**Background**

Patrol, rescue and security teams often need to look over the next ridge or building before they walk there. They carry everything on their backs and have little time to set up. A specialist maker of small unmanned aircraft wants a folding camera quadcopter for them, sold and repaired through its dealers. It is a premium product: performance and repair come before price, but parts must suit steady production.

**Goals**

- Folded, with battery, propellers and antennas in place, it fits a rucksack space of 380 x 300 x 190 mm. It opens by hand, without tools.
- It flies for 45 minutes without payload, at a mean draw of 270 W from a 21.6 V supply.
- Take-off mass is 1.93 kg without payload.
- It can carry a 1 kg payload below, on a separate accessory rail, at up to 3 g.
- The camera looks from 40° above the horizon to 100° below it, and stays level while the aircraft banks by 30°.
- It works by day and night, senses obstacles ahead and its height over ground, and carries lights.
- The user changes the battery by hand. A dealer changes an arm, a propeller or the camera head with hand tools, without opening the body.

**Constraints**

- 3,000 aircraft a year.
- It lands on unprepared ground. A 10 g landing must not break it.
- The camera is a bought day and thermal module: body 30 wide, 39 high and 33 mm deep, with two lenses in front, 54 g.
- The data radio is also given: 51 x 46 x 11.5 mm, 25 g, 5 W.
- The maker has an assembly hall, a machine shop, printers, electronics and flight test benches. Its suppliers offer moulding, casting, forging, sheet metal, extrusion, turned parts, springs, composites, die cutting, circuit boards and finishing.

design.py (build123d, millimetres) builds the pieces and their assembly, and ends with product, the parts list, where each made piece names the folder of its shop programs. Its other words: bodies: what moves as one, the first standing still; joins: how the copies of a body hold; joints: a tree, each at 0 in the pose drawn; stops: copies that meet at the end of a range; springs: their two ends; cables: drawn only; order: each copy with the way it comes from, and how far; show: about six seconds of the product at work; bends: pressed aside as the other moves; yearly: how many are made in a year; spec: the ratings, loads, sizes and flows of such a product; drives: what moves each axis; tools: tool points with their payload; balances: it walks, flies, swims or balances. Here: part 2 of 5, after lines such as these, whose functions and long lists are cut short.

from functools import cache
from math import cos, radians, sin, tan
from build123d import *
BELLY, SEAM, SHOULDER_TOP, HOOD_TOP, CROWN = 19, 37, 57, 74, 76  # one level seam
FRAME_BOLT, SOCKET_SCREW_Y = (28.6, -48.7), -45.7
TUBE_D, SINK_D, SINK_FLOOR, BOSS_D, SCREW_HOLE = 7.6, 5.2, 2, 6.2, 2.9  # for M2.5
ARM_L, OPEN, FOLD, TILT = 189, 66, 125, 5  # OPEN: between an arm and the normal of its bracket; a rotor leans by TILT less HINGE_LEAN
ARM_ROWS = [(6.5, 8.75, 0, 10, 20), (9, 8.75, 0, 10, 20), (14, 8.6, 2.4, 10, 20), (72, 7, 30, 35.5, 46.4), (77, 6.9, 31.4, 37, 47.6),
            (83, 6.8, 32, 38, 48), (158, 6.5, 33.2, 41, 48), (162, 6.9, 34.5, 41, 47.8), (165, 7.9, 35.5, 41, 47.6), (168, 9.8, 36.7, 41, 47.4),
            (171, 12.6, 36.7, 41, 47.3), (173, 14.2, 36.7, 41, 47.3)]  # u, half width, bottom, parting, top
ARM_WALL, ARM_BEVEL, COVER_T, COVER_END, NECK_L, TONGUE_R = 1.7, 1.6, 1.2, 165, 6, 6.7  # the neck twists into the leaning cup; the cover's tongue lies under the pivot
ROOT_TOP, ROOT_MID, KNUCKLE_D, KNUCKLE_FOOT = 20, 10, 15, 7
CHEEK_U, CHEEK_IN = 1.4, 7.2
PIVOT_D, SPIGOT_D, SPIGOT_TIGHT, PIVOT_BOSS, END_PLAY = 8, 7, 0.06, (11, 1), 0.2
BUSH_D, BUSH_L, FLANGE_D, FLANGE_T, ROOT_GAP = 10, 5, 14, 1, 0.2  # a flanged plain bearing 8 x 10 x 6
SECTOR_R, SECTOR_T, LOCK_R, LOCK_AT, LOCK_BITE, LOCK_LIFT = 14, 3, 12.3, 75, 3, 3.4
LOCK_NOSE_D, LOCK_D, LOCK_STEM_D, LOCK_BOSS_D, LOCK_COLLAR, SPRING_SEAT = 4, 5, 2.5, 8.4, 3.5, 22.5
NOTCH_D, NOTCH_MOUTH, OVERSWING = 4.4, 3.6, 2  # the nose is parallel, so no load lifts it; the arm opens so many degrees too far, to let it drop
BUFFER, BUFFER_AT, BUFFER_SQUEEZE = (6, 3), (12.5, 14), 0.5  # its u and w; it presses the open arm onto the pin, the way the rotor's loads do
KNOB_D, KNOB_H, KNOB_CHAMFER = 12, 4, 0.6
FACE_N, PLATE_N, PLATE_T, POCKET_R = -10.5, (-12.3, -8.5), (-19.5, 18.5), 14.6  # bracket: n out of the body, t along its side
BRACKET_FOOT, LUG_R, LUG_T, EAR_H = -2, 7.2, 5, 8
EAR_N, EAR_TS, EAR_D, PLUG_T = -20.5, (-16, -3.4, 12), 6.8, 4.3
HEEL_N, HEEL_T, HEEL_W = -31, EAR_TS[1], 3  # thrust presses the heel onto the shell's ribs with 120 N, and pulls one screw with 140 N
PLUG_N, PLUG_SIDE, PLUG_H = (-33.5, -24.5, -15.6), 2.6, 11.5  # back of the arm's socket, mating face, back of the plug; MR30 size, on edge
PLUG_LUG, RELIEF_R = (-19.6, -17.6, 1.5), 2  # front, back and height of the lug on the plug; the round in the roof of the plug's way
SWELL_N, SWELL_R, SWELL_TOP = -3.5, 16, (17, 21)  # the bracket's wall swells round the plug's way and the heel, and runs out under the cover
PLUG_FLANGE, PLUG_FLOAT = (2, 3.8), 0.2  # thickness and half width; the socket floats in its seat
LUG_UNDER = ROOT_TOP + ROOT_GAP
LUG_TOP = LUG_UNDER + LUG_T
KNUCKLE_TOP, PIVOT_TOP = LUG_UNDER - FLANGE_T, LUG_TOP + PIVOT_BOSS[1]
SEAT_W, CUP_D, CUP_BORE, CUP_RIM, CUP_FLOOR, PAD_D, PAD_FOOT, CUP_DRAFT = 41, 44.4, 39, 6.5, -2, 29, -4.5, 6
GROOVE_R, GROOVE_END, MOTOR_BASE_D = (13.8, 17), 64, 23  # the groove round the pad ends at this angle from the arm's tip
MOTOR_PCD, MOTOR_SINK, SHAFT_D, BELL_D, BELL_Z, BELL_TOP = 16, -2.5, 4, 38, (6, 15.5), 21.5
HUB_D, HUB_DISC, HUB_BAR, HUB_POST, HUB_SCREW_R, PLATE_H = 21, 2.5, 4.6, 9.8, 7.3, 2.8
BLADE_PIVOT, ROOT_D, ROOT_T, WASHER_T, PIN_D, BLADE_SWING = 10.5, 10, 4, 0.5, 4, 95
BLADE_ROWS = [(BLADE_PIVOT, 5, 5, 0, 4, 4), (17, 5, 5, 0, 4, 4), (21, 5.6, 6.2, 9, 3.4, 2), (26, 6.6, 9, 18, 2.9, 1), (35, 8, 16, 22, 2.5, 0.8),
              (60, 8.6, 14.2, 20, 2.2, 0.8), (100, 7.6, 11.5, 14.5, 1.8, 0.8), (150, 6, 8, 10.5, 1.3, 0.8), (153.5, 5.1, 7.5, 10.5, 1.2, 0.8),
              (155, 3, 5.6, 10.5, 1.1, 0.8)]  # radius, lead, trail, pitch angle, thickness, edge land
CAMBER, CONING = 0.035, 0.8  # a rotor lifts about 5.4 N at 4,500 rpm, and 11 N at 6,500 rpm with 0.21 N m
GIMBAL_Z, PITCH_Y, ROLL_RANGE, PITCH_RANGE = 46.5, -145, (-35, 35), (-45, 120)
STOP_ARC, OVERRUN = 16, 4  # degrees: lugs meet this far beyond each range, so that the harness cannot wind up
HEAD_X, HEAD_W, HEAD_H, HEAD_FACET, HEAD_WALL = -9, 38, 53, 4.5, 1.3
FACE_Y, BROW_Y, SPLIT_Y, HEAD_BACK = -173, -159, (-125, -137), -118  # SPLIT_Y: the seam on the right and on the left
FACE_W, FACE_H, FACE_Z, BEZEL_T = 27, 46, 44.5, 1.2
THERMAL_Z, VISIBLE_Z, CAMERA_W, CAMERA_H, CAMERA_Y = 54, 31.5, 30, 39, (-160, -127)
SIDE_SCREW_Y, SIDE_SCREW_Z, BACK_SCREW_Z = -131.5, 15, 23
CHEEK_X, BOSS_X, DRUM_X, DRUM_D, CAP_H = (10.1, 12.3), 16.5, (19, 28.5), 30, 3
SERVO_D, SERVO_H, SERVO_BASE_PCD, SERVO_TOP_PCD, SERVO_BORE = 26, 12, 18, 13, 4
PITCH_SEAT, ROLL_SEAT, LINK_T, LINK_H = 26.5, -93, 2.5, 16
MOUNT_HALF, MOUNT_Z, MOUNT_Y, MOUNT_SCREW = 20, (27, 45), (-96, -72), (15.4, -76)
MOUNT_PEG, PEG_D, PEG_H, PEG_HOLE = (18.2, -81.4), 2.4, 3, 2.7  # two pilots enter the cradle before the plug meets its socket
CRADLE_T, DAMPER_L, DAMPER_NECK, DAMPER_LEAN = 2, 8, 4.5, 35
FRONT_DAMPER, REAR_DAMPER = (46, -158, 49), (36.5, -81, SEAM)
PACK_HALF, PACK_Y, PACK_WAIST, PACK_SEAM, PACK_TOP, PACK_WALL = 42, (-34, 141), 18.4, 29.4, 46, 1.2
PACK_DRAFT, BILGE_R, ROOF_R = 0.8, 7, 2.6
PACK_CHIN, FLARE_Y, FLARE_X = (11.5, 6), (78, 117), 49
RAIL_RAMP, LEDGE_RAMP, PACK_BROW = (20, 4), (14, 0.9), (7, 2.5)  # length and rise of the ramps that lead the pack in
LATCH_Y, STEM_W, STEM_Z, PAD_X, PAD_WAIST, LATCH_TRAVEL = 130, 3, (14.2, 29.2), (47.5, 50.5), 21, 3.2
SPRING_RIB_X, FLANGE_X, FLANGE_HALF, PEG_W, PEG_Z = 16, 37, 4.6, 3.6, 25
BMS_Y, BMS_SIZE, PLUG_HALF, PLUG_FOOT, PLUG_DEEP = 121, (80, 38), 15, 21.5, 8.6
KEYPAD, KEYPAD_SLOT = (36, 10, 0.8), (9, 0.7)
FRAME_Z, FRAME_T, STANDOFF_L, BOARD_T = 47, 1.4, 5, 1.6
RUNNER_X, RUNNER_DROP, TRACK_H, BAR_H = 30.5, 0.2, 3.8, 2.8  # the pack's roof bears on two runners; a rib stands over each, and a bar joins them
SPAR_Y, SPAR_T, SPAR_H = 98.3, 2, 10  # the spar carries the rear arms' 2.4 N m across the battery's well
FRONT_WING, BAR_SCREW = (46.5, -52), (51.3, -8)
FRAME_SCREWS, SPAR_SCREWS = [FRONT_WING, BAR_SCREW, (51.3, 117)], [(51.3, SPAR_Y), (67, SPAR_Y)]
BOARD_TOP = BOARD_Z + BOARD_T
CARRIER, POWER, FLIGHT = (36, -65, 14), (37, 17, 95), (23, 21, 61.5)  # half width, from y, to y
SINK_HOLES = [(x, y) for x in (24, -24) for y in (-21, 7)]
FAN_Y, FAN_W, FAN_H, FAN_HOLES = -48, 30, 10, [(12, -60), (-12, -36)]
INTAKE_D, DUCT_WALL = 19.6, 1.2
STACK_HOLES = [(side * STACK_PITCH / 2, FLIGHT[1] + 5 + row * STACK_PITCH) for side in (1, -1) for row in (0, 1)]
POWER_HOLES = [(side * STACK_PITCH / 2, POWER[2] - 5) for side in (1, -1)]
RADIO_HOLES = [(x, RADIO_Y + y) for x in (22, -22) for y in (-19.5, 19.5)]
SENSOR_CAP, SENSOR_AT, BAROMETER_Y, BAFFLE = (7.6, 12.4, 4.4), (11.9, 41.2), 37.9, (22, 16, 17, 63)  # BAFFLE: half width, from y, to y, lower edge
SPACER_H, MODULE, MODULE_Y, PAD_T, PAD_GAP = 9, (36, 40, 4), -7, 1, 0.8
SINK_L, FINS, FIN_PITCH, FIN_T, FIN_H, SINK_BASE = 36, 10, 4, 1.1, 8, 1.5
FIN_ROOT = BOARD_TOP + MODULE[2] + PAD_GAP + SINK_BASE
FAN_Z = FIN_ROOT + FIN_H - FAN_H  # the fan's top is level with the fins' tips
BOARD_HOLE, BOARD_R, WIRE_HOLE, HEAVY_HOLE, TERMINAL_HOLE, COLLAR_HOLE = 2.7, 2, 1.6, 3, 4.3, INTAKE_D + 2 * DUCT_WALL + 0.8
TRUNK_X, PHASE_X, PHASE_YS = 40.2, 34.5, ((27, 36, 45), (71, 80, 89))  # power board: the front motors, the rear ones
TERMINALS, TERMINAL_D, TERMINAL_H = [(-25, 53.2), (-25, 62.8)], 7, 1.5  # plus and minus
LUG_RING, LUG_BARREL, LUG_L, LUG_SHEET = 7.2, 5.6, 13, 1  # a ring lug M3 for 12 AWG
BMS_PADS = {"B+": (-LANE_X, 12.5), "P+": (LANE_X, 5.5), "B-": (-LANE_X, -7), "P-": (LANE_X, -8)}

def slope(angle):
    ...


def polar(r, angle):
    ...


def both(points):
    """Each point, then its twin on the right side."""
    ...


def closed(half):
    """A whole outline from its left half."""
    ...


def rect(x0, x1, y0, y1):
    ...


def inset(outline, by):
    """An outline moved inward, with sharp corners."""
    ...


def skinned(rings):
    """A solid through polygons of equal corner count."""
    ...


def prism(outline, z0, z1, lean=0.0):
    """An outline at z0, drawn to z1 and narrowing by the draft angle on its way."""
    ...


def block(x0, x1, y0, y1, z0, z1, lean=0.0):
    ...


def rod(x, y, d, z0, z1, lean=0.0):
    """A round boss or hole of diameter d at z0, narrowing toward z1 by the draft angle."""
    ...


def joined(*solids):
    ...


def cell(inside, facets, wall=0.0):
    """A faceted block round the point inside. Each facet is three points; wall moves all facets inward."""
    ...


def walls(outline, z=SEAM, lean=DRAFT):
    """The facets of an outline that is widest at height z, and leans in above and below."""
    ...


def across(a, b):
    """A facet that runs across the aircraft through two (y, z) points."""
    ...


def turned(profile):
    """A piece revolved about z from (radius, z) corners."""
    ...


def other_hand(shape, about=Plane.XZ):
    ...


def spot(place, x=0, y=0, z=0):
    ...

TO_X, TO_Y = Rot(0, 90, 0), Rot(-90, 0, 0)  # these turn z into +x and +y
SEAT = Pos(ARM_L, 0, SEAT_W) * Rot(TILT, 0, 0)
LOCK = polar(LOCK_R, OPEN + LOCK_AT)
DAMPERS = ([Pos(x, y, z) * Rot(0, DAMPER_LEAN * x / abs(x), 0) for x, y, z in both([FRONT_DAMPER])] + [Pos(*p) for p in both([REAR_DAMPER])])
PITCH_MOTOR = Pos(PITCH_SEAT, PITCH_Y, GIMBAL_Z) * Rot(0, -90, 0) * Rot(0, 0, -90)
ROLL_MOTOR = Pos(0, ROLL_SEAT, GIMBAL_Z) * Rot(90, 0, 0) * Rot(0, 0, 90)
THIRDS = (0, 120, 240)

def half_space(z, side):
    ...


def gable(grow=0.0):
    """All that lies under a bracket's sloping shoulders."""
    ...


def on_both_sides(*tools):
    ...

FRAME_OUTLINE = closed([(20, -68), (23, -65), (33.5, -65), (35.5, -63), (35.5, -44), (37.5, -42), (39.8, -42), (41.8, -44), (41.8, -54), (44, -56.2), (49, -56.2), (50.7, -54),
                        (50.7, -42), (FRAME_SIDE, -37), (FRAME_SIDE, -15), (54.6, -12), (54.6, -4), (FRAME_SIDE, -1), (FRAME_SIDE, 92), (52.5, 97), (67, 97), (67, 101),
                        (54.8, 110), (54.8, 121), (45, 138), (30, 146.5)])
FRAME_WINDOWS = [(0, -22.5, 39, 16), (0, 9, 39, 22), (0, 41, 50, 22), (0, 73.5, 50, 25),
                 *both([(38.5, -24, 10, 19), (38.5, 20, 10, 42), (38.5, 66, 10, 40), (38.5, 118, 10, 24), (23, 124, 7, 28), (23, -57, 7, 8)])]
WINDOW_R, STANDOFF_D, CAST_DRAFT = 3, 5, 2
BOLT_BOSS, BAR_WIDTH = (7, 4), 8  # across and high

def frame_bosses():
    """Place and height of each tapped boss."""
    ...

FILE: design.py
@cache
def frame_casting():
    """The frame as it leaves the die."""
    (bar_x, bar_y), (wing_x, _) = BAR_SCREW, SPAR_SCREWS[-1]
    with BuildPart() as frame:
        with BuildSketch():
            Polygon(*FRAME_OUTLINE, align=None)
            for x, y, width, length in FRAME_WINDOWS:
                with Locations((x, y)):
                    RectangleRounded(width, length, WINDOW_R, mode=Mode.SUBTRACT)
            with Locations((0, FAN_Y)):
                Circle(INTAKE_D / 2, mode=Mode.SUBTRACT)
        extrude(amount=FRAME_T)
        add([block(-wing_x, wing_x, SPAR_Y - SPAR_T / 2, SPAR_Y + SPAR_T / 2, SPAR_H, 0, -1.5), block(3.6 - bar_x, bar_x - 3.6, bar_y - BAR_WIDTH / 2, bar_y + BAR_WIDTH / 2, BAR_H, 0, -CAST_DRAFT)])
        add(on_both_sides(block(RUNNER_X - 0.9, RUNNER_X + 0.9, FRAME_BOLT[1], SPAR_Y, TRACK_H, 0, -3), block(RUNNER_X - 1.5, RUNNER_X + 1.5, PACK_Y[0] + 4, PACK_Y[1] + 3, 0, -RUNNER_DROP, 45)))
        add([rod(x, y, STANDOFF_D if h != BOLT_BOSS[1] else BOLT_BOSS[0], h, 0, -3) for x, y, h in frame_bosses()])
        add([rod(x, y, BOSS_D - 0.4, SPAR_H, 0, -1.5) for x, y in both(SPAR_SCREWS)])
        add([rod(x, y, SCREW_HOLE, 0, FRAME_T) for x, y in both(FRAME_SCREWS)], mode=Mode.SUBTRACT)
    return frame.part


def make_frame_plate():
    with BuildPart() as frame:
        add(frame_casting())
        add([rod(x, y, 2.5, 0, h) for x, y, h in frame_bosses()] + [rod(x, y, SCREW_HOLE, 0, SPAR_H) for x, y in both(SPAR_SCREWS)], mode=Mode.SUBTRACT)  # M2.5, and clearance
    return frame.part


LINER_T, LINER_HOLE = 0.125, 3.5
LINER_HOLES = SINK_HOLES + RADIO_HOLES[::2]  # under the screws whose tips reach the frame's underside
LINER_OUTLINE = closed([(45.5, PACK_Y[0] - 2.5), (45.5, 133), (RUNNER_X + 1.7, 133), (RUNNER_X + 1.7, PACK_Y[0] + 3), (RUNNER_X - 1.7, PACK_Y[0] + 3), (RUNNER_X - 1.7, 140)])


def make_liner():
    """It closes the frame's windows from below, between and beside the runners, and keeps the cooling air and the wires out of the battery's well."""
    with BuildPart() as liner:
        with BuildSketch():
            Polygon(*LINER_OUTLINE, align=None)
            with Locations(*LINER_HOLES):
                Circle(LINER_HOLE / 2, mode=Mode.SUBTRACT)
        extrude(amount=LINER_T)
    return liner.part


GUARD_T, GUARD_H, GUARD_WALL = TERMINAL_H - 0.1, 6, 1.2


def make_terminal_guard():
    """It slips over both terminals. Each lug lies in a channel that keeps it from turning, with a wall between plus and minus."""
    (x, y0), (_, y1) = TERMINALS
    middle, side, end = (y0 + y1) / 2, LUG_BARREL / 2 + 0.2, x - LUG_L + 1
    with BuildPart() as guard:
        with BuildSketch():
            Polygon(*rect(end, x, y0 - side - GUARD_WALL, y1 + side + GUARD_WALL), align=None)
            Polygon(*rect(x, x + 4.6, middle - 2, middle + 2), align=None)
            with Locations(*TERMINALS):
                Circle(TERMINAL_D / 2 + 1.1)
                Circle(TERMINAL_D / 2 + 0.1, mode=Mode.SUBTRACT)
        extrude(amount=GUARD_T)
        add([block(end, x - 5, y, y + way * GUARD_WALL, GUARD_T, GUARD_H - 1, 0.6) for y, way in ((y0 - side, -1), (y1 + side, 1))])
        add([block(end, x + 4.6, middle - 0.7, middle + 0.7, GUARD_T, GUARD_H, 1), block(end, x - 5, y0 + side, y1 - side, GUARD_T, GUARD_H - 2.5, 0.6)])
    return guard.part


CAP_WALL, CAP_VENT = 1.2, 1.2


def sensor_room():
    half_x, half_y = (size / 2 - CAP_WALL for size in SENSOR_CAP[:2])
    return block(-half_x, half_x, -half_y, half_y, 0, SENSOR_CAP[2] - CAP_WALL, 1)


def make_sensor_cap():
    """It keeps draught, heat and dust off barometer and inertial sensor, and breathes through a patch of foam on its roof."""
    width, length, height = SENSOR_CAP
    with BuildPart() as cap:
        with BuildSketch():
            RectangleRounded(width, length, 0.3)
        extrude(amount=height, taper=1)
        add(sensor_room(), mode=Mode.SUBTRACT)
        with Locations((0, BAROMETER_Y - SENSOR_AT[1], height)):
            Hole(CAP_VENT / 2, CAP_WALL)
    return cap.part


def sink_section():
    """A hat over the computer module, with fins on its crown."""
    crown, leg, foot = MODULE[2] + PAD_GAP, MODULE[0] / 2 + 0.5, SINK_HOLES[0][0] + 3.5
    half = [(leg, crown), (leg, 0), (foot, 0), (foot, SINK_BASE), (leg + SINK_BASE, SINK_BASE), (leg + SINK_BASE, crown + SINK_BASE)]
    for k in range(FINS // 2):
        x = ((FINS - 1) / 2 - k) * FIN_PITCH
        half += [(x + side * FIN_T / 2, crown + SINK_BASE + h) for side, h in ((1, 0), (1, FIN_H), (-1, FIN_H), (-1, 0))]
    return closed(half)


def make_heat_sink():
    with BuildPart() as sink:
        with BuildSketch(Plane.XZ):
            Polygon(*sink_section(), align=None)
        extrude(amount=SINK_L / 2, both=True)
        with Locations(*[(x, y - MODULE_Y, SINK_BASE) for x, y in SINK_HOLES]):
            Hole(SCREW_HOLE / 2, SINK_BASE)
    return sink.part


DUCT_HALF, SINK_FRONT, FAN_BACK = (FINS - 1) * FIN_PITCH / 2 + FIN_T / 2, MODULE_Y - SINK_L / 2, FAN_Y + FAN_W / 2
DUCT_PLAN = [(FAN_W / 2 + 0.3, FAN_BACK - 4), (FAN_W / 2 + 0.3, FAN_BACK), (DUCT_HALF - 0.6, SINK_FRONT - 0.3)]  # the inside of one cheek


def duct_bores():
    return [rod(0, FAN_Y, INTAKE_D, FRAME_Z, FAN_Z + 1, -0.6), *[rod(x, y, SCREW_HOLE, BOARD_TOP, FAN_Z + 1, -0.6) for x, y in FAN_HOLES]]


@cache
def make_fan_duct():
    """The fan lies on its deck. A collar reaches down through the carrier board to the chimney, and two cheeks lead the air into the fins."""
    outside, under_deck = [(x + DUCT_WALL + 0.2, y) for x, y in DUCT_PLAN], FAN_Z - DUCT_WALL
    with BuildPart() as duct:
        with BuildSketch(Plane.XY.offset(under_deck)):
            Polygon(*closed([(outside[0][0], FAN_Y - FAN_W / 2), *outside[1:]]), align=None)
        extrude(amount=DUCT_WALL)
        add(block(-30, 30, MODULE_Y - MODULE[1] / 2 - 0.3, 0, BOARD_TOP, FAN_Z), mode=Mode.SUBTRACT)  # the deck ends before the computer module
        add(on_both_sides(prism(DUCT_PLAN + outside[::-1], FAN_Z, FAN_Z + FAN_H, 0.6)))
        add(prism(closed([(DUCT_HALF - 1, SINK_FRONT - 3), (DUCT_HALF + 0.2, SINK_FRONT - 0.3)]), FAN_Z, FIN_ROOT, 0.6))  # a sill before the heat sink's base
        add(rod(0, FAN_Y, INTAKE_D + 2 * DUCT_WALL + 0.2, under_deck, FRAME_Z + FRAME_T + 0.05, 0.6))
        add([rod(x, y, 5.6, under_deck, BOARD_TOP, 1) for x, y in FAN_HOLES])
        add(duct_bores(), mode=Mode.SUBTRACT)
    return duct.part


LID_T, LID_OUTLINE = 0.25, rect(-DUCT_HALF - 0.8, DUCT_HALF + 0.8, FAN_BACK - 10, SINK_FRONT + SINK_L)
LID_HOLE = (5.5, FAN_HOLES[1])


def make_duct_lid():
    """It closes the duct and the fins from above."""
    with BuildPart() as lid:
        with BuildSketch():
            Polygon(*LID_OUTLINE, align=None)
            with Locations(LID_HOLE[1]):
                Circle(LID_HOLE[0] / 2, mode=Mode.SUBTRACT)
        extrude(amount=LID_T)
    return lid.part


def bare_board(size, *holes):
    """holes: pairs of a diameter and its places."""
    half, y0, y1 = size
    with BuildPart() as board:
        with BuildSketch():
            with Locations((0, (y0 + y1) / 2)):
                RectangleRounded(2 * half, y1 - y0, BOARD_R)
            for d, places in holes:
                with Locations(*places):
                    Circle(d / 2, mode=Mode.SUBTRACT)
        extrude(amount=BOARD_T)
    return board.part


BMS = (BMS_SIZE[0] / 2, -BMS_SIZE[1] / 2, BMS_SIZE[1] / 2)


def make_carrier_board():
    return bare_board(CARRIER, (BOARD_HOLE, SINK_HOLES + FAN_HOLES), (COLLAR_HOLE, [(0, FAN_Y)]))


def make_power_board():
    wires = both([(PHASE_X, y) for ys in PHASE_YS for y in ys])
    return bare_board(POWER, (BOARD_HOLE, STACK_HOLES + POWER_HOLES), (WIRE_HOLE, wires), (TERMINAL_HOLE, TERMINALS))


def make_flight_board():
    return bare_board(FLIGHT, (BOARD_HOLE, STACK_HOLES))


def make_battery_board():
    return bare_board(BMS, (HEAVY_HOLE, BMS_PADS.values()))


# ---------------------------------------------------------------- hinge bracket, drawn for the counter-clockwise arm
LOCK_FOOT, LOCK_BORE, LOCK_STEM_HOLE = ROOT_MID + 0.4, LOCK_D + 0.1, LOCK_STEM_D + 0.3
LOCK_STOP = ROOT_MID + LOCK_COLLAR + LOCK_LIFT
DRILL_POINT = 0.3  # of the diameter
BUFFER_SEAT = ARM_ROWS[2][1] + BUFFER[1] - BUFFER_SQUEEZE  # its v


def buffer_pad():
    """The wedge on the plate that the buffer is stuck to."""
    (u, _), half = BUFFER_AT, BUFFER[0] / 2 + 0.3
    outline = [(u - half - 3, BUFFER_SEAT), (u + half, BUFFER_SEAT), (u + half - 1.4, BUFFER_SEAT + 3), (u - half + 2.4, BUFFER_SEAT + 6), (u - half - 3, BUFFER_SEAT + 4)]
    lean = (BUFFER_AT[1] - LOCK_FOOT) * slope(1)
    return Rot(0, 0, OPEN) * prism(inset(outline, lean), LOCK_FOOT, LUG_UNDER + 1, -1)


def plug_way():
    """The plug sits under a ledge, and its lug behind it. Toward the heel, where the arm's moment passes, the roof is round."""
    (front, back, lug), roof = PLUG_LUG, BRACKET_FOOT + PLUG_H + 0.05
    play = 0.05 + (PLUG_H + lug) * slope(CAST_DRAFT)  # at the foot
    t0, t1 = PLUG_T - PLUG_SIDE - play, PLUG_T + PLUG_SIDE + play

    def slot(n, t, top):
        return block(front - 1, n, t0, t, BRACKET_FOOT, top, CAST_DRAFT)

    arches = slot(FACE_N, t0 + 2 * (RELIEF_R + play), roof + RELIEF_R), slot(back + play, t1, roof + lug + RELIEF_R)
    return joined(slot(FACE_N, t1, roof), *[arch.fillet(RELIEF_R, arch.edges().filter_by(Axis.X).group_by(Axis.Z)[-1]) for arch in arches])


def wall_swell():
    (shoulder, top), lean = SWELL_TOP, slope(1)
    return Pos(SWELL_N, 0) * turned([(0, BRACKET_FOOT), (SWELL_R, BRACKET_FOOT), (SWELL_R - (shoulder - BRACKET_FOOT) * lean, shoulder), (SWELL_R - 3, top), (0, top)])


def before_bracket():
    """The pocket that the arm's root swings in, and all that lies before the plate."""
    lean = (LUG_UNDER - BRACKET_FOOT) * slope(CAST_DRAFT)
    front = skinned([[(n, t, w) for n, t in rect(PLATE_N[1] + out, 60, -60, 60)] for out, w in ((0, BRACKET_FOOT), (lean, LUG_UNDER))])
    return joined(front, rod(0, 0, 2 * POCKET_R, LUG_UNDER, BRACKET_FOOT, -CAST_DRAFT), plug_way())


def spring_core():
    return rod(*LOCK, 4.3, SPRING_SEAT, LOCK_FOOT, -1.5)


def bracket_casting():
    """The bracket as it leaves the die."""
    (t0, t1), back = PLATE_T, PLATE_N[0]
    with BuildPart() as bracket:
        add(block(back, PLATE_N[1] + 1.6, t0, t1, BRACKET_FOOT, LUG_TOP, 1))
        add(joined(rod(0, 0, 2 * POCKET_R + 5.6, BRACKET_FOOT, LUG_TOP, 1), wall_swell()) & block(-30, FACE_N, -30, 30, -10, 40))
        add([rod(0, 0, 2 * LUG_R, LUG_UNDER, LUG_TOP, 1.5), prism([(-13, -9.5), (-8, -9.5), (2, -6.6), (3, 6.2), (-7, 14), (-11, 14)], LUG_UNDER, LUG_TOP, 1.5)])
        for t in EAR_TS:
            web = 2.4 if t == HEEL_T else 1.5
            add([rod(EAR_N, t, EAR_D, BRACKET_FOOT, BRACKET_FOOT + EAR_H, 1.5), block(EAR_N, back + 0.5, t - web, t + web, BRACKET_FOOT, BRACKET_FOOT + EAR_H, 1.5)])
        heel = [(n, HEEL_T + t) for t, n in closed([(HEEL_W / 2 - 0.6, HEEL_N), (HEEL_W / 2, HEEL_N + 1), (HEEL_W / 2, EAR_N)])]
        add(prism(heel, BRACKET_FOOT, BRACKET_FOOT + EAR_H, 1.5))
        add(before_bracket(), mode=Mode.SUBTRACT)
        add(buffer_pad())
        add(gable(), mode=Mode.INTERSECT)
        add([rod(*LOCK, LOCK_BOSS_D, LOCK_FOOT, LUG_UNDER + 1, -1.2), rod(0, 0, PIVOT_BOSS[0], LUG_TOP, PIVOT_TOP, 15)])
        add(spring_core(), mode=Mode.SUBTRACT)
        add(block(-13.5, -7, -4.5, 1, LUG_TOP, LUG_TOP - 2.5, 6), mode=Mode.SUBTRACT)
    return bracket.part


@cache
def make_hinge_bracket_ccw():
    with BuildPart() as bracket:
        add(bracket_casting())
        with Locations(*[(EAR_N, t, BRACKET_FOOT + EAR_H) for t in EAR_TS]):
            Hole(3 / 2, EAR_H)  # M3
        with Locations((0, 0, PIVOT_TOP)):
            Hole(SPIGOT_D / 2, PIVOT_TOP - LUG_UNDER)
        guide = turned([(0, LOCK_FOOT - 1), (LOCK_BORE / 2, LOCK_FOOT - 1), (LOCK_BORE / 2, LOCK_STOP), (0, LOCK_STOP + DRILL_POINT * LOCK_BORE)])
        add([Pos(*LOCK) * guide, rod(*LOCK, LOCK_STEM_HOLE, SPRING_SEAT - 1, LUG_TOP + 1)], mode=Mode.SUBTRACT)
    return bracket.part


def make_hinge_bracket_cw():
    return other_hand(make_hinge_bracket_ccw())


# ---------------------------------------------------------------- arm, drawn for the counter-clockwise rotor; it folds toward -v
def arm_row(u):
    """Half width, bottom, parting and top of the arm at u."""
    a, b = next((a, b) for a, b in zip(ARM_ROWS, ARM_ROWS[1:]) if u <= b[0])
    return (u, *(p + (q - p) * (u - a[0]) / (b[0] - a[0]) for p, q in zip(a[1:], b[1:])))


def twist(u):
    """How steeply the arm's section leans at u."""
    return slope(TILT) * min(max((u - COVER_END) / NECK_L, 0), 1)


def beam_section(u, half, bottom, parting, top):
    low, high = half - (parting - bottom) * slope(1), half - (top - ARM_BEVEL - parting) * slope(1)
    return [(u, v, w + v * twist(u)) for v, w in closed([(low, bottom), (half, parting), (high, top - ARM_BEVEL), (high - ARM_BEVEL, top)])]


def channel_rows():
    return [ARM_ROWS[1], *ARM_ROWS[2:7], (COVER_END, ARM_ROWS[6][1], *arm_row(COVER_END)[2:])]


def channel():
    """The wire way under the arm, with the rebate for its cover."""
    rings = []
    for k, (u, half, bottom, _, top) in enumerate(channel_rows()):
        lip, wall, roof = half - 1, half - ARM_WALL, top - ARM_WALL
        inner = wall - (roof - bottom) * slope(1)
        ring = closed([(lip, bottom - 1), (lip, bottom + COVER_T), (wall, bottom + COVER_T), (inner, roof - 1), (inner - 1, roof)])
        ends = {0: 1, len(channel_rows()) - 1: -1}.get(k, 0)
        rings.append([(u + ends * (w - bottom) * slope(1), v, w) for v, w in ring])
    return skinned(rings)


def under_root():
    """The root is cut back under the knuckle, where the cable leaves the channel."""
    return joined(block(-12, 8.2, -CHEEK_IN - 0.2, 12, -1, KNUCKLE_FOOT, 1), block(0, 12, -2, 6.8, -1, KNUCKLE_FOOT - 0.2, 1))


def cup_openings():
    """Screw holes, vents, groove and cable way of the motor cup, open from below."""
    (inner, outer), low, flare = GROOVE_R, PAD_FOOT - 1, (CUP_FLOOR - PAD_FOOT + 1) * slope(CUP_DRAFT + 1)
    groove = turned([(inner - 0.1, low), (outer + 0.1, low), (outer + 0.1 - flare, CUP_FLOOR), (inner - 0.1 + flare, CUP_FLOOR)])
    groove -= prism([(0, 0), polar(40, -GROOVE_END), (40, 0), polar(40, GROOVE_END)], CUP_FLOOR + 1, low - 1, CUP_DRAFT)
    funnel = prism([(-23, -4.9), (-14, -9.4), (-14, 9.4), (-23, 4.9)], low, CUP_FLOOR, CUP_DRAFT) - rod(0, 0, 2 * inner + 2, low, CUP_FLOOR)
    tools = [rod(0, 0, 8, low, 0.5, CUP_DRAFT), joined(groove, funnel, block(-25.2, -11.3, -4.7, 4.7, PAD_FOOT - 2.5, 0.7, CUP_DRAFT))]
    for turn in THIRDS:
        x, y = polar(MOTOR_PCD / 2, turn)
        tools.append(joined(rod(x, y, 5.9, MOTOR_SINK, PAD_FOOT - 1, -CUP_DRAFT), rod(x, y, 3.2, 0, MOTOR_SINK - 0.5, -CUP_DRAFT)))
    for turn in (31, -31):
        vent = [polar(r, turn + a) for r, a in ((15.3, -19), (26, -19), (26, 19), (15.3, 19), (15.3, 0))]
        tools.append(joined(prism(vent, low, CUP_FLOOR - 0.4, CUP_DRAFT), prism(vent, low, 0.3, CUP_DRAFT) & rod(0, 0, CUP_BORE - 0.2, 0.3, low, -CUP_DRAFT)))
    return [SEAT * tool for tool in tools]


def cup_room():
    """The room for the motor; its base stands on three bosses round the middle, between three pilot pegs."""
    room = joined(rod(0, 0, CUP_BORE, CUP_FLOOR + 1.5, CUP_RIM + 1, -CUP_DRAFT), rod(0, 0, PAD_D - 4, PAD_FOOT + 1.7, 0, -CUP_DRAFT) - block(-20, -10, -6, 6, 1, -5, -CUP_DRAFT))
    pegs = [rod(*polar(MOTOR_BASE_D / 2 + 1.25, turn), 2, 1.8, -5, -CUP_DRAFT) for turn in THIRDS]
    return SEAT * room.cut(rod(0, 0, 10.6, 0, -5, -CUP_DRAFT), *[rod(*polar(MOTOR_PCD / 2, turn), 8.4, 0, -5, -CUP_DRAFT) for turn in THIRDS], *pegs)


def pivot_core():
    """The pivot's hole as moulded, with the seat of the upper bush's flange."""
    return joined(rod(0, 0, BUSH_D - 0.6, ROOT_TOP, KNUCKLE_FOOT, 0.6), rod(0, 0, FLANGE_D + 0.4, KNUCKLE_TOP, ROOT_TOP + 1))


def root_pockets():
    """They core the root out on both sides of a rib."""
    outlines = [(3.6, -6.9), (10, -6.9), (10, -0.8), (7.6, -0.8), (6.5, -4.2)], [(7.6, 0.8), (10, 0.8), (10, 6.9), (6.8, 6.7), (5.1, 5.7), (6.8, 3.6)]
    return [prism(outline, -1, ROOT_TOP - ARM_BEVEL - ARM_WALL, 0.6) for outline in outlines]


def root_cheek():
    """The round cheek on the side that the arm folds toward. Its heel stops the fold against the lock's boss."""
    half, r = ARM_ROWS[0][1], ROOT_TOP / 2
    disc = Pos(CHEEK_U, 0, r) * TO_Y * rod(0, 0, 2 * r, -12, 0)
    plate = rect(-12, 9, -half, -CHEEK_IN)
    return disc & joined(prism(plate, ROOT_MID, ROOT_TOP + 1, 1), prism(plate, ROOT_MID, -1, 1))


def lock_notches():
    """One for the open arm, whose flank the pin bears on, and one for the folded. They are round, so that the load spreads."""
    play = (NOTCH_D - LOCK_NOSE_D) / 2
    with BuildPart(mode=Mode.PRIVATE) as notches:
        with BuildSketch(Plane.XY.offset(ROOT_MID)):
            for angle, shift in ((LOCK_AT, -play), (LOCK_AT + FOLD, 0)):
                with Locations(Rot(0, 0, angle) * Pos(LOCK_R, shift)):
                    Circle(NOTCH_D / 2)
                    Rectangle(4, NOTCH_MOUTH, align=(Align.MIN, Align.CENTER))
        extrude(amount=-SECTOR_T)
    return notches.solids()

@cache
def arm_moulding():
    u, half = ARM_ROWS[0][:2]
    with BuildPart() as arm:
        add(skinned([beam_section(*row) for row in ARM_ROWS]))
        add(under_root(), mode=Mode.SUBTRACT)
        stop = [spot(Rot(0, 0, -OVERSWING), *corner)[:2] for corner in ((6, half - 0.2), (2.5, 6.8))]  # this side meets the lock's boss
        root = [(u + 0.5, half - 0.2), *stop, (-3.5, -2), (-3.5, -7.9), (u + 0.5, -7.9)]
        add([prism(root, ROOT_MID, ROOT_TOP - ARM_BEVEL, 1), prism(root, ROOT_MID, KNUCKLE_FOOT, 1), root_cheek(),
             rod(0, 0, KNUCKLE_D, ROOT_MID, KNUCKLE_TOP, 1), rod(0, 0, KNUCKLE_D, ROOT_MID, KNUCKLE_FOOT, 1)])
        with BuildSketch(Plane.XY.offset(ROOT_MID)):  # the sector that the lock pin rides on
            Circle(SECTOR_R)
            Polygon((0, 0), *[polar(30, a) for a in (LOCK_AT - 24, LOCK_AT + 40, LOCK_AT + 100, LOCK_AT + FOLD + 22)], align=None, mode=Mode.INTERSECT)
        extrude(amount=-SECTOR_T)
        add(lock_notches(), mode=Mode.SUBTRACT)
        r, lean = CUP_D / 2, slope(CUP_DRAFT)
        add(SEAT * turned([(0, PAD_FOOT), (r + PAD_FOOT * lean, PAD_FOOT), (r, 0), (r - CUP_RIM * lean, CUP_RIM), (0, CUP_RIM)]))
        add([cup_room(), channel(), pivot_core()], mode=Mode.SUBTRACT)
        add(cup_openings() + root_pockets(), mode=Mode.SUBTRACT)
    return arm.part


@cache
def make_arm_ccw():
    with BuildPart() as arm:
        add(arm_moulding())
        with Locations((0, 0, ROOT_TOP)):
            Hole(BUSH_D / 2, ROOT_TOP - KNUCKLE_FOOT)
    return arm.part


def make_arm_cw():
    return other_hand(make_arm_ccw())


@cache
def make_arm_cover():
    rows = channel_rows()
    rows[0], rows[-1] = arm_row(rows[0][0] + 0.1), (COVER_END - 0.1, *rows[-1][1:])
    with BuildPart() as cover:
        add(skinned([[(u, v, w) for v, w in rect(1.05 - half, half - 1.05, bottom, bottom + COVER_T - 0.05)] for u, half, bottom, _, _ in rows]))
        with BuildSketch():
            Circle(TONGUE_R)
            Rectangle(rows[0][0], 2 * TONGUE_R, align=(Align.MIN, Align.CENTER))
        extrude(amount=COVER_T - 0.05)
    return cover.part


PIVOT_L, PIVOT_HEAD, RIVET_HEAD = LUG_UNDER - KNUCKLE_FOOT + FLANGE_T + END_PLAY, (11, 1.2), (8.6, 0.7)  # heads across and high
SPIGOT_END = PIVOT_L + PIVOT_TOP - LUG_UNDER


def pivot_profile():
    """A shoulder pin up to the top of the lug; z runs from the face of its head. Its knurled spigot takes the 2.5 N m of full thrust, at 73 MPa."""
    (d, h), spigot = PIVOT_HEAD, (SPIGOT_D + SPIGOT_TIGHT) / 2
    return [(0, -h), (d / 2 - 0.4, -h), (d / 2, 0.4 - h), (d / 2, 0), (PIVOT_D / 2, 0), (PIVOT_D / 2, PIVOT_L), (spigot, PIVOT_L), (spigot, SPIGOT_END)]


def make_pivot_pin():
    d, h = RIVET_HEAD
    return turned([*pivot_profile(), (d / 2, SPIGOT_END), (d / 2 - 0.4, SPIGOT_END + h), (0, SPIGOT_END + h)])


KNOB_FOOT = LUG_TOP + 1
LOCK_TIP = KNOB_FOOT + KNOB_H


def lock_profile(thread=LOCK_STEM_D):
    """The nose drops through the sector until the collar rests on it, and the collar stops the lift at the end of its guide."""
    r, nose, stem, foot, top = LOCK_D / 2, LOCK_NOSE_D / 2, LOCK_STEM_D / 2, ROOT_MID - LOCK_BITE, ROOT_MID + LOCK_COLLAR
    return [(0, foot), (nose - 0.3, foot), (nose, foot + 0.3), (nose, ROOT_MID), (r, ROOT_MID), (r, top), (r - 0.3, top + 0.2), (stem, top + 0.2),
            (stem, KNOB_FOOT - 0.6), (thread / 2, KNOB_FOOT - 0.3), (thread / 2, LOCK_TIP - 0.3), (thread / 2 - 0.3, LOCK_TIP), (0, LOCK_TIP)]


def make_lock_pin():
    return turned(lock_profile())


KNOB_WAIST = (6, 1.6)  # the fingertips hook under the rim


def make_lock_knob():
    r, (waist, high), bore = KNOB_D / 2, KNOB_WAIST, LOCK_STEM_D / 2
    return turned([(bore, 0), (waist / 2, 0), (waist / 2, high), (r, high), (r, KNOB_H - KNOB_CHAMFER), (r - KNOB_CHAMFER, KNOB_H), (bore, KNOB_H)])


# wire, outside diameter, active coils, free and fitted length
LOCK_SPRING = (0.4, 4.1, 7, 12, SPRING_SEAT - ROOT_MID - LOCK_COLLAR - 0.2)
LATCH_SPRING = (0.6, 6.6, 9, 26, FLANGE_X - SPRING_RIB_X)


def coil(wire, outer, _coils, _free, fitted):
    return turned(rect(outer / 2 - wire, outer / 2, 0, fitted))


def make_lock_spring():
    return coil(*LOCK_SPRING)


def make_latch_spring():
    return coil(*LATCH_SPRING)


# ---------------------------------------------------------------- propeller
BAR_W = 8.4
POST = (2 * BLADE_PIVOT - ROOT_D - 0.9, 9)  # the blades stop against it


@cache
def make_propeller_hub():
    with BuildPart() as hub:
        with BuildSketch():
            Circle(HUB_D / 2)
        extrude(amount=HUB_DISC, taper=2)
        with BuildSketch():
            SlotCenterToCenter(2 * BLADE_PIVOT, BAR_W)
        extrude(amount=HUB_BAR, taper=1)
        add(block(-POST[0] / 2, POST[0] / 2, -POST[1] / 2, POST[1] / 2, 1, HUB_POST, 0.6))
        with Locations((BLADE_PIVOT, 0, HUB_BAR), (-BLADE_PIVOT, 0, HUB_BAR)):
            Hole(4 / 2, HUB_BAR)  # for M3 inserts
        with Locations((0, HUB_SCREW_R, HUB_DISC), (0, -HUB_SCREW_R, HUB_DISC)):
            Hole(2.2 / 2, HUB_DISC)
        add([rod(0, 0, SCREW_HOLE, 0, HUB_POST, 0.6), rod(0, 0, SHAFT_D + 0.04, 5.2, 0, -0.6)], mode=Mode.SUBTRACT)
    return hub.part


PLATE_SINK = 1.4


@cache
def make_hub_plate():
    with BuildPart() as plate:
        with BuildSketch():
            RectangleRounded(2 * BLADE_PIVOT + ROOT_D, ROOT_D, 3.5)
        extrude(amount=PLATE_H, taper=3)
        with Locations((BLADE_PIVOT, 0, PLATE_H), (-BLADE_PIVOT, 0, PLATE_H)):
            CounterBoreHole(PIN_D / 2 + 0.1, 6.3 / 2, PLATE_SINK, PLATE_H)
        with Locations((0, 0, PLATE_H)):
            CounterBoreHole(SCREW_HOLE / 2, 5 / 2, PLATE_SINK, PLATE_H)
    return plate.part


def blade_line(row, side):
    """Points across a blade from its trailing edge: side 1 on top, -1 underneath, 0 midway."""
    radius, lead, trail, pitch, thickness, land = row
    points, rise = [], max(radius - BLADE_ROWS[1][0], 0) * slope(CONING)
    for s in (0, 0.15, 0.35, 0.55, 0.72, 0.86, 0.95, 1):
        y = s * (lead + trail) - trail
        middle = rise + y * slope(pitch) + CAMBER * (lead + trail) * (4 * s * (1 - s) - 0.7) * min(pitch / 8, 1)
        points.append((radius - BLADE_PIVOT, y, middle + side * (land + (thickness - land) * 2.6 * s * (1 - s) ** 0.5) / 2))
    return points


def blade_section(row):
    top, under = blade_line(row, 1), blade_line(row, -1)
    return Wire([Edge.make_spline(top), Edge.make_line(top[-1], under[-1]), Edge.make_spline(under[::-1]), Edge.make_line(under[0], top[0])])


@cache
def make_blade_ccw():
    sections = [blade_section(row) for row in BLADE_ROWS]
    with BuildPart() as blade:
        add(Solid.make_loft(sections, ruled=True))
        Cylinder(ROOT_D / 2, ROOT_T)
        Hole(PIN_D / 2 + 0.1)
    return blade.part


def make_blade_cw():
    return other_hand(make_blade_ccw())


# ---------------------------------------------------------------- gimbal
CRADLE_Z = SEAM + DAMPER_L
RAIL_IN, RAIL_OUT, RAIL_FRONT = 42.5, 48, -150
GIMBAL_PLUG, PLUG_SCREW = (6.5, -81, -77, 39, 43), (9.4, -79)  # half width, from y, to y, foot, mating face


@cache
def cradle_moulding():
    x, y, _ = FRONT_DAMPER
    with BuildPart() as cradle:
        with BuildSketch(Plane.XY.offset(CRADLE_Z)):
            Polygon(*closed([(24, -85), (35, -90), (RAIL_IN, -103), (RAIL_IN, RAIL_FRONT), (RAIL_OUT, RAIL_FRONT), (RAIL_OUT, -95), (37.5, -74), (22, MOUNT_Y[1])]), align=None)
        extrude(amount=CRADLE_T)
        back = [(RAIL_IN + 2.2, RAIL_FRONT), (RAIL_IN + 2.2, -102.5), (36.6, -88.4), (24.5, -83)]
        front = [(RAIL_IN, RAIL_FRONT), (RAIL_IN, -103), (35, -90), (24, -85)]
        add(prism(closed(back) + closed(front)[::-1], CRADLE_Z, CRADLE_Z + 7, 1))  # the rib along its inner edge
        under_ear, over_ear = (DAMPERS[0] * block(-30, 30, -30, 30, -30, z) for z in (-CRADLE_T, 0))
        ear = (joined(rod(x - 0.3, y, 9.6, 40, 60), block(RAIL_IN - 1, RAIL_OUT + 0.6, y, RAIL_FRONT - 0.5, 40, 60)) & over_ear) - under_ear
        post = skinned([[(*p, z) for p in rect(RAIL_IN - 0.5 - k, RAIL_OUT - 0.2 + k, RAIL_FRONT - 1.7 - k, RAIL_FRONT + 0.4 - k)] for k, z in ((0, CRADLE_Z), (0.2, CRADLE_Z + 10))])
        add(on_both_sides(ear, post & over_ear))
        add([rod(x, y, BOSS_D + 0.6, CRADLE_Z, CRADLE_Z + 5, 1) for x, y in both([MOUNT_SCREW])])
        half, y0, y1 = GIMBAL_PLUG[:3]
        add([rod(x, y, 3.5, CRADLE_Z, CRADLE_Z + 5) for x, y in both([MOUNT_SCREW])] + [block(-half - PLUG_FLOAT, half + PLUG_FLOAT, y0 - PLUG_FLOAT, y1 + PLUG_FLOAT, CRADLE_Z, CRADLE_Z + CRADLE_T)],
            mode=Mode.SUBTRACT)
        add([rod(x, y, PEG_HOLE, CRADLE_Z, CRADLE_Z + CRADLE_T) for x, y in both([MOUNT_PEG])], mode=Mode.SUBTRACT)
        add([place * rod(0, 0, DAMPER_NECK, DAMPER_L, DAMPER_L + CRADLE_T) for place in DAMPERS[2:]], mode=Mode.SUBTRACT)
    return cradle.part


def make_gimbal_cradle():
    with BuildPart() as cradle:
        add(cradle_moulding())
        add([place * rod(0, 0, DAMPER_NECK, -CRADLE_T - 0.5, 1) for place in DAMPERS[:2]], mode=Mode.SUBTRACT)
    return cradle.part


MOUNT_WALL, MOUNT_SINK, RETAINER = 2, 2.5, (5, 0.5)  # RETAINER: the washer that keeps each of the mount's screws captive


def stop_lug(angle, z0, z1):
    """A stop on the rim of a motor's drum, along the motor's axis."""
    inner, outer, half = SERVO_D / 2 + 0.6, DRUM_D / 2 - 0.05, STOP_ARC / 2
    return prism([polar(r, angle + a) for r, a in ((inner, -half), (outer, -half), (outer, 0), (outer, half), (inner, half))], z0, z1, 1)


def stop_lugs(middle, span, z0, z1):
    """The two that another lug meets, when it swings through that span round the middle."""
    return [stop_lug(middle + side * ((span[1] - span[0]) / 2 + OVERRUN + STOP_ARC), z0, z1) for side in (1, -1)]


def before_mount():
    """The roll motor's seat, screw holes and wire way, open to the front."""
    holes = [rod(*polar(SERVO_BASE_PCD / 2, turn), 2.3, 0, -MOUNT_WALL - 0.5) for turn in THIRDS]
    return ROLL_MOTOR * joined(rod(0, 0, DRUM_D + 2, 0, 20, -1), rod(0, 0, 10, 0, -MOUNT_WALL - 0.5), *holes)


def mount_tray():
    """The tray behind the motor's wall, open above; two columns and the plug's two bosses stand in it."""
    y0, (x, y) = ROLL_SEAT + MOUNT_WALL, MOUNT_SCREW
    tray = joined(block(1.6 - MOUNT_HALF, MOUNT_HALF - 1.6, y0, MOUNT_Y[1] - 1.6, MOUNT_Z[1], MOUNT_Z[0] + 1.6, 0.6), block(-11.5, 11.5, y, MOUNT_Y[1] + 1, MOUNT_Z[1], GIMBAL_PLUG[3], 1))
    columns = on_both_sides(block(x - 3.6, 25, y - 3.6, y + 6, MOUNT_Z[1], 20, -0.6), block(MOUNT_PEG[0] - 1.5, 25, MOUNT_PEG[1] - 1.5, y, MOUNT_Z[1], 20, -0.6),
                            rod(*PLUG_SCREW, 5.2, GIMBAL_PLUG[3], 20, -0.6))
    holes = on_both_sides(rod(x, y, RETAINER[0] + 0.2, MOUNT_Z[1] - RETAINER[1], MOUNT_Z[1] + 1), rod(*PLUG_SCREW, 1.75, GIMBAL_PLUG[3] + 1, GIMBAL_PLUG[3] - 6.5))
    return [tray.cut(*columns), *holes]


def mount_sinks():
    return [joined(rod(x, y, 5, MOUNT_Z[0] + MOUNT_SINK, MOUNT_Z[0] - 1), rod(x, y, 2.7, MOUNT_Z[1], MOUNT_Z[0], -0.6)) for x, y in both([MOUNT_SCREW])]


@cache
def make_gimbal_mount():
    (z0, z1), (y0, y1) = MOUNT_Z, MOUNT_Y
    with BuildPart() as mount:
        add(block(-MOUNT_HALF, MOUNT_HALF, ROLL_SEAT - 1, y1, z1, z0, 1))
        add(block(-MOUNT_HALF + 0.4, MOUNT_HALF - 0.4, y0, ROLL_SEAT, z0 + 8, z0, 1))  # the saddle under the motor
        add(ROLL_MOTOR * rod(0, 0, 2 * (GIMBAL_Z - z0) + 3, ROLL_SEAT - y0 - 0.2, -14) & block(-15, 15, -100, -70, 20, z0 + 1))
        add(ROLL_MOTOR * rod(0, 0, DRUM_D, 0, -MOUNT_WALL) & block(-20, 20, -100, ROLL_SEAT + MOUNT_WALL, z1, 65, 0.6))
        add([*mount_tray(), before_mount()], mode=Mode.SUBTRACT)
        add(mount_sinks(), mode=Mode.SUBTRACT)
        add([Pos(x, y, z1) * turned([(0, 0), (PEG_D / 2, 0), (PEG_D / 2, PEG_H - 1), (PEG_D / 2 - 0.5, PEG_H), (0, PEG_H)]) for x, y in both([MOUNT_PEG])])
        add([ROLL_MOTOR * lug for lug in stop_lugs(0, ROLL_RANGE, -0.3, 3.5)])
    return mount.part


LINK_Y = ROLL_SEAT - SERVO_H  # the face that the roll motor's rotor is screwed to
SKIRT, LINK_HOLE_Y, LINK_HOLE_D = 7, -124.8, 6  # the cables cross the link through this hole


def link_rooms():
    """The rooms for both motors, with their wire ways."""
    return [PITCH_MOTOR * joined(rod(0, 0, SERVO_D + 0.8, 0, 14, -CAST_DRAFT), rod(0, 0, 10, 0, -3, 3)),
            ROLL_MOTOR * joined(rod(0, 0, SERVO_D + 0.8, SERVO_H, 0, -CAST_DRAFT), rod(0, 0, LINK_HOLE_D + 0.14, SERVO_H, SERVO_H + LINK_T + 1, 1))]


def link_face(height):
    """How far the link's front face lies from the roll motor's seat, at that height above or below the axis."""
    return SERVO_H + LINK_T + (DRUM_D / 2 - abs(height)) * slope(1)


def link_casting():
    x1, y0 = DRUM_X[1], LINK_Y - LINK_T
    arm = [(x1 - 0.4, PITCH_Y + 11), (x1 - 0.4, -118.5), (13.6, LINK_Y - 0.5), (9, LINK_Y - 0.5), (9, y0 + 0.3), (11.5, y0 + 0.3), (x1 - 4.6, -120), (x1 - 4.6, PITCH_Y + 11)]
    with BuildPart() as link:
        add(PITCH_MOTOR * rod(0, 0, DRUM_D, PITCH_SEAT - x1, PITCH_SEAT - DRUM_X[0]))
        ridge = [across((ROLL_SEAT - link_face(0), GIMBAL_Z), (ROLL_SEAT - link_face(h), GIMBAL_Z + h)) for h in (10, -10)]
        add(ROLL_MOTOR * rod(0, 0, DRUM_D, SERVO_H + LINK_T + 1, SERVO_H - SKIRT) & cell((0, ROLL_SEAT, GIMBAL_Z), ridge))
        add([prism(arm, GIMBAL_Z, GIMBAL_Z + side * LINK_H / 2, CAST_DRAFT) for side in (1, -1)])
        rim = PITCH_SEAT - DRUM_X[0]
        add([ROLL_MOTOR * stop_lug(0, SERVO_H - SKIRT + 0.3, 2), *[PITCH_MOTOR * lug for lug in stop_lugs(180, PITCH_RANGE, rim - 0.3, rim + 2)]])
        add(link_rooms(), mode=Mode.SUBTRACT)
    return link.part


@cache
def make_gimbal_link():
    with BuildPart() as link:
        add(link_casting())
        add([PITCH_MOTOR * rod(*polar(SERVO_BASE_PCD / 2, turn), 2.2, 1, -3) for turn in THIRDS], mode=Mode.SUBTRACT)
        add(Pos(0, LINK_HOLE_Y, GIMBAL_Z) * TO_X * rod(0, 0, LINK_HOLE_D, 22, DRUM_X[1]), mode=Mode.SUBTRACT)
        add([ROLL_MOTOR * rod(*polar(SERVO_TOP_PCD / 2, turn), 2.2, SERVO_H - 1, SERVO_H + LINK_T + 1) for turn in THIRDS], mode=Mode.SUBTRACT)
    return link.part


CAP_SINK, CAP_SEAM = 1.8, [(-12, 3.4), (-2, 3.4), (1.5, 1.5)]  # the seam outlines the cable's way; half of it


def pitch_cap_room():
    return joined(rod(0, 0, 10, 0, CAP_H - 1.2), block(-2, 2, 0, 16, 0, 1.4).rotate(Axis.Z, 90))


@cache
def make_pitch_cap():
    with BuildPart() as cap:
        add(turned([(0, 0), (DRUM_D / 2, 0), (DRUM_D / 2, 1), (DRUM_D / 2 - 2.6, CAP_H), (0, CAP_H)]))
        add(pitch_cap_room() & rod(0, 0, 40, 0, 5), mode=Mode.SUBTRACT)
        with Locations((0, 0, CAP_H)), PolarLocations(SERVO_BASE_PCD / 2, 3):
            CounterBoreHole(2.2 / 2, 4.3 / 2, CAP_SINK, CAP_H)
        outline = CAP_SEAM + [(x, -y) for x, y in reversed(CAP_SEAM)]
        with BuildSketch(Plane.XY.offset(CAP_H)):
            Polygon(*outline, align=None)
            Polygon(*inset(outline, 0.4), align=None, mode=Mode.SUBTRACT)
        extrude(amount=-0.2, mode=Mode.SUBTRACT)
    return cap.part


def head_loft(sections, wall=0.0):
    """A body along y through rectangles: y, width, height, corner radius (negative: a chamfer) and the height of the middle."""
    with BuildPart(mode=Mode.PRIVATE) as body:
        for y, width, height, r, z in sections:
            with BuildSketch(Plane((HEAD_X, y, z), x_dir=(1, 0, 0), z_dir=(0, -1, 0))) as section:
                Rectangle(width - 2 * wall, height - 2 * wall)
                if r > 0:
                    fillet(section.vertices(), r - wall)
                else:
                    chamfer(section.vertices(), -r - 2 * wall * slope(22.5) / 2 ** 0.5)
        loft(ruled=True)
    return body.part


def head_section(y, less=0.0):
    return y, HEAD_W - less, HEAD_H - less, -HEAD_FACET, GIMBAL_Z


def stadium(y, less):
    return y, FACE_W - less, FACE_H - less, (FACE_W - less) / 2 - 0.1, FACE_Z


def behind_seam():
    """All that lies behind the head's slanting seam."""
    right, left = Vector(HEAD_X - HEAD_W / 2, SPLIT_Y[0]), Vector(HEAD_X + HEAD_W / 2, SPLIT_Y[1])
    a, b = right * 2 - left, left * 2 - right
    return prism([(a.X, a.Y), (b.X, b.Y), (b.X, -60), (a.X, -60)], -20, 120)


BACK_SCREWS = [(HEAD_X, GIMBAL_Z + side * BACK_SCREW_Z) for side in (1, -1)]
BACK_JOINT = sum(SPLIT_Y) / 2 - 1  # where the bosses of the two shells meet


def along_y(x, z, d, y0, y1, lean=0.0):
    return Pos(x, 0, z) * TO_Y * rod(0, 0, d, y0, y1, lean)


def head_front_room():
    room = head_loft([head_section(SPLIT_Y[0] + 2), head_section(BROW_Y + 0.6, 0.9), stadium(FACE_Y + BEZEL_T + 1, -1)], HEAD_WALL)
    room = room.cut(*[along_y(x, z, 4.6, BACK_JOINT, FACE_Y, -0.6) for x, z in BACK_SCREWS])
    notch = Pos(0, 0, GIMBAL_Z) * TO_Y * block(5, 14, -10, 10, SPLIT_Y[0], PITCH_Y - 10, 1)  # hidden by the cheek
    return joined(room, notch, *[along_y(x, z, 1.75, BACK_JOINT + 1, BACK_JOINT - 8) for x, z in BACK_SCREWS])


def head_window():
    return joined(head_loft([stadium(FACE_Y - 1, 2.6), stadium(FACE_Y + BEZEL_T, 2.6)]), head_loft([stadium(FACE_Y, 4.6), stadium(FACE_Y + 3, 4.6)]))


@cache
def make_head_front():
    with BuildPart() as shell:
        add(head_loft([head_section(SPLIT_Y[0]), head_section(BROW_Y, 0.9), stadium(FACE_Y, 0)]))
        add([behind_seam(), head_front_room(), head_window()], mode=Mode.SUBTRACT)
    return shell.part


def head_back_room():
    room = head_loft([head_section(SPLIT_Y[1] - 2), head_section(HEAD_BACK - 4.6, 0.5), (HEAD_BACK - HEAD_WALL, HEAD_W - 5.6, HEAD_H - 9.6, -HEAD_FACET, GIMBAL_Z)], HEAD_WALL)
    return room.cut(*[along_y(x, z, 6.2, BACK_JOINT, HEAD_BACK, -0.6) for x, z in BACK_SCREWS])


def head_back_sinks():
    return [joined(along_y(x, z, 4.3, BACK_JOINT + 3, HEAD_BACK + 1, -0.6), along_y(x, z, 2.4, BACK_JOINT - 3, BACK_JOINT + 4)) for x, z in BACK_SCREWS]


def cheek_openings():
    """The well that the pitch motor's rotor stands in, and the screw holes, open to the left."""
    top = SERVO_H
    well = rod(0, 0, SERVO_D + 1.2, top + 2.2, top - 4) - rod(0, 0, 19, top, top + 3)
    tools = [rod(*polar(SERVO_TOP_PCD / 2, turn), 2.2, top - 1, top + 5) for turn in THIRDS]
    tools = [PITCH_MOTOR * joined(well, rod(0, 0, 20, top, top - 4), rod(0, 0, 5, top - 1, top + 5), *tools)]
    return tools + [Pos(0, SIDE_SCREW_Y, GIMBAL_Z + side * SIDE_SCREW_Z) * TO_X * rod(0, 0, 2.2, 7, 14) for side in (1, -1)]


def cheek_inside(y):
    return CHEEK_X[0] + (SPLIT_Y[1] - y) * slope(0.6)


@cache
def make_head_back():
    x0, x1 = CHEEK_X
    with BuildPart() as shell:
        add(head_loft([head_section(SPLIT_Y[1]), head_section(HEAD_BACK - 4, 0.5), (HEAD_BACK, HEAD_W - 6, HEAD_H - 10, -HEAD_FACET, GIMBAL_Z)]) & behind_seam())
        add(head_back_room(), mode=Mode.SUBTRACT)
        with BuildSketch(Plane.YZ.offset(x0 - 0.8)):  # the cheek points forward like an arrow
            with Locations((0, GIMBAL_Z)):
                Polygon(*[(y, z) for z, y in closed([(20, HEAD_BACK - 4), (22.5, -129), (22.5, SPLIT_Y[1]), (13, -153), (7.5, -160.5)])], align=None)
        cheek = extrude(amount=x1 - x0 + 0.8, mode=Mode.PRIVATE)
        add(cheek - prism([(0, SPLIT_Y[1]), (x0, SPLIT_Y[1]), (cheek_inside(-165), -165), (0, -165)], 0, 100))
        add(PITCH_MOTOR * rod(0, 0, DRUM_D, PITCH_SEAT - x1 + 1, PITCH_SEAT - BOSS_X))
        add(PITCH_MOTOR * stop_lug(180 + sum(PITCH_RANGE) / 2, PITCH_SEAT - BOSS_X + 0.3, PITCH_SEAT - BOSS_X - 2))
        add(head_back_sinks() + cheek_openings(), mode=Mode.SUBTRACT)
    return shell.part


LENSES = [(THERMAL_Z, 19.5, 14, 5), (VISIBLE_Z, 11.5, 7, 2.5)]  # height, mouth, throat and depth of each lens hood


def hood_rooms():
    return [Pos(HEAD_X, FACE_Y, z) * TO_Y * turned([(0, 0), (mouth / 2, 0), (throat / 2, depth - 0.6), (throat / 2, depth), (0, depth)]) for z, mouth, throat, depth in LENSES]


@cache
def make_lens_bezel():
    with BuildPart() as bezel:
        add(head_loft([stadium(FACE_Y, 2.95), stadium(FACE_Y + BEZEL_T - 0.05, 2.95)]))
        for z, mouth, throat, depth in LENSES:
            add(Pos(HEAD_X, FACE_Y, z) * TO_Y * turned([(0, 0.5), (mouth / 2 + 1, 0.5), (throat / 2 + 1.1, depth), (0, depth)]))
        add(hood_rooms(), mode=Mode.SUBTRACT)
    return bezel.part


# ---------------------------------------------------------------- battery
PACK_INSIDE = PACK_HALF - PACK_WALL


def pack_half(far, wall=0.0):
    """The case from its waist down to z = 0 or up to its top; with wall, the room in it."""
    up = 1 if far > PACK_WAIST else -1
    facets = walls(rect(-PACK_HALF, PACK_HALF, *PACK_Y), PACK_WAIST, PACK_DRAFT) + [across((0, far), (1, far))]
    if up < 0:
        facets += [across((PACK_Y[0], PACK_CHIN[1]), (PACK_Y[0] + PACK_CHIN[0], 0)), across((PACK_Y[1] - 19, 0), (PACK_Y[1], 9))]
    else:
        facets.append(across((PACK_Y[0], far - PACK_BROW[1]), (PACK_Y[0] + PACK_BROW[0], far)))
    solid = cell((0, 50, 20), facets, wall) & half_space(PACK_WAIST - up * bool(wall), up)
    edges = [e for e in solid.edges() if abs(e.center().X) > 30 and abs(e.center().Z - PACK_WAIST) > 5 and abs(e.tangent_at(0).Z) < 0.6]
    return solid.fillet((ROOF_R if up > 0 else BILGE_R) - wall, edges)


@cache
def base_room():
    return joined(pack_half(0, PACK_WALL), prism(inset(rect(-PACK_HALF, PACK_HALF, *PACK_Y), PACK_WALL), PACK_WAIST, PACK_SEAM + 1, -0.55))


def base_ways():
    """Notches in the rim, for the receptacle, the keypad's tail and the latches' webs, and the slots that their pegs run in. The lid closes them all."""
    stem, peg, (wide, deep) = STEM_W / 2 + 0.08, PEG_W / 2 + 0.15, KEYPAD_SLOT
    return [block(-PLUG_HALF - 0.15, PLUG_HALF + 0.15, PACK_Y[0] - 1, PACK_Y[0] + 3, PLUG_FOOT, 35, -0.6), block(-wide / 2, wide / 2, PACK_Y[1] - 3, PACK_Y[1] + 1, PACK_SEAM - deep, 35, -0.6),
            *on_both_sides(block(PACK_INSIDE - 0.5, 50, LATCH_Y - stem, LATCH_Y + stem, STEM_Z[0] - 0.15, 35, -0.55),
                           block(SPRING_RIB_X - 3, SPRING_RIB_X + 1, LATCH_Y - peg, LATCH_Y + peg, PEG_Z - peg, 35, -0.6))]


def flare(wall=0.0):
    """The wedge that shields a latch; with wall, the pocket that cores it out."""
    (y0, y1), x = FLARE_Y, PACK_HALF - 0.6
    root = x if wall else x - BILGE_R / 2
    sides = walls([(x, y0 - 4), (FLARE_X, y1 - 3), (FLARE_X, y1), (x, y1)], PACK_WAIST, 1)[:-2]
    return cell((43, 110, 12), [*sides, ((root, 0, 0), (root, 1, 0), (root - 0.4, 0, 30)), FLARE_SOLE, *[across((y1 - 21, PACK_WAIST), (y1 - 20.7, 0))] * bool(wall)],
                wall) & half_space(PACK_WAIST + bool(wall), -1)


def flare_ridge():
    """A ridge runs along the wedge's lower edge."""
    (y0, y1), (x, _, z), (_, _, top) = FLARE_Y, *FLARE_SOLE[1:]
    rows = [(y0 + 10, x + 1.2, 0), (y0 + 16, x + 2.4, 0.8), (y1 - 3, FLARE_X - 1, 0.8), (y1 - 0.6, FLARE_X - 1, 0.8)]
    return skinned([[(out + u, y, z + (top - z) * (out + u - x) / (FLARE_X - x) + w) for u, w in ((-2.4, 0.5), (0.4, 0.5), (-0.2, 0.1 - proud), (-1.6, 0.1 - proud))] for y, out, proud in rows])


FLARE_SOLE = ((PACK_HALF - 2, 0, 2.2), (PACK_HALF - 2, 1, 2.2), (FLARE_X, 0, 6))
PACK_KEYS = [(22, PACK_Y[0], -90), (26, PACK_Y[1], 90)]  # place and heading of the ribs that locate the lid
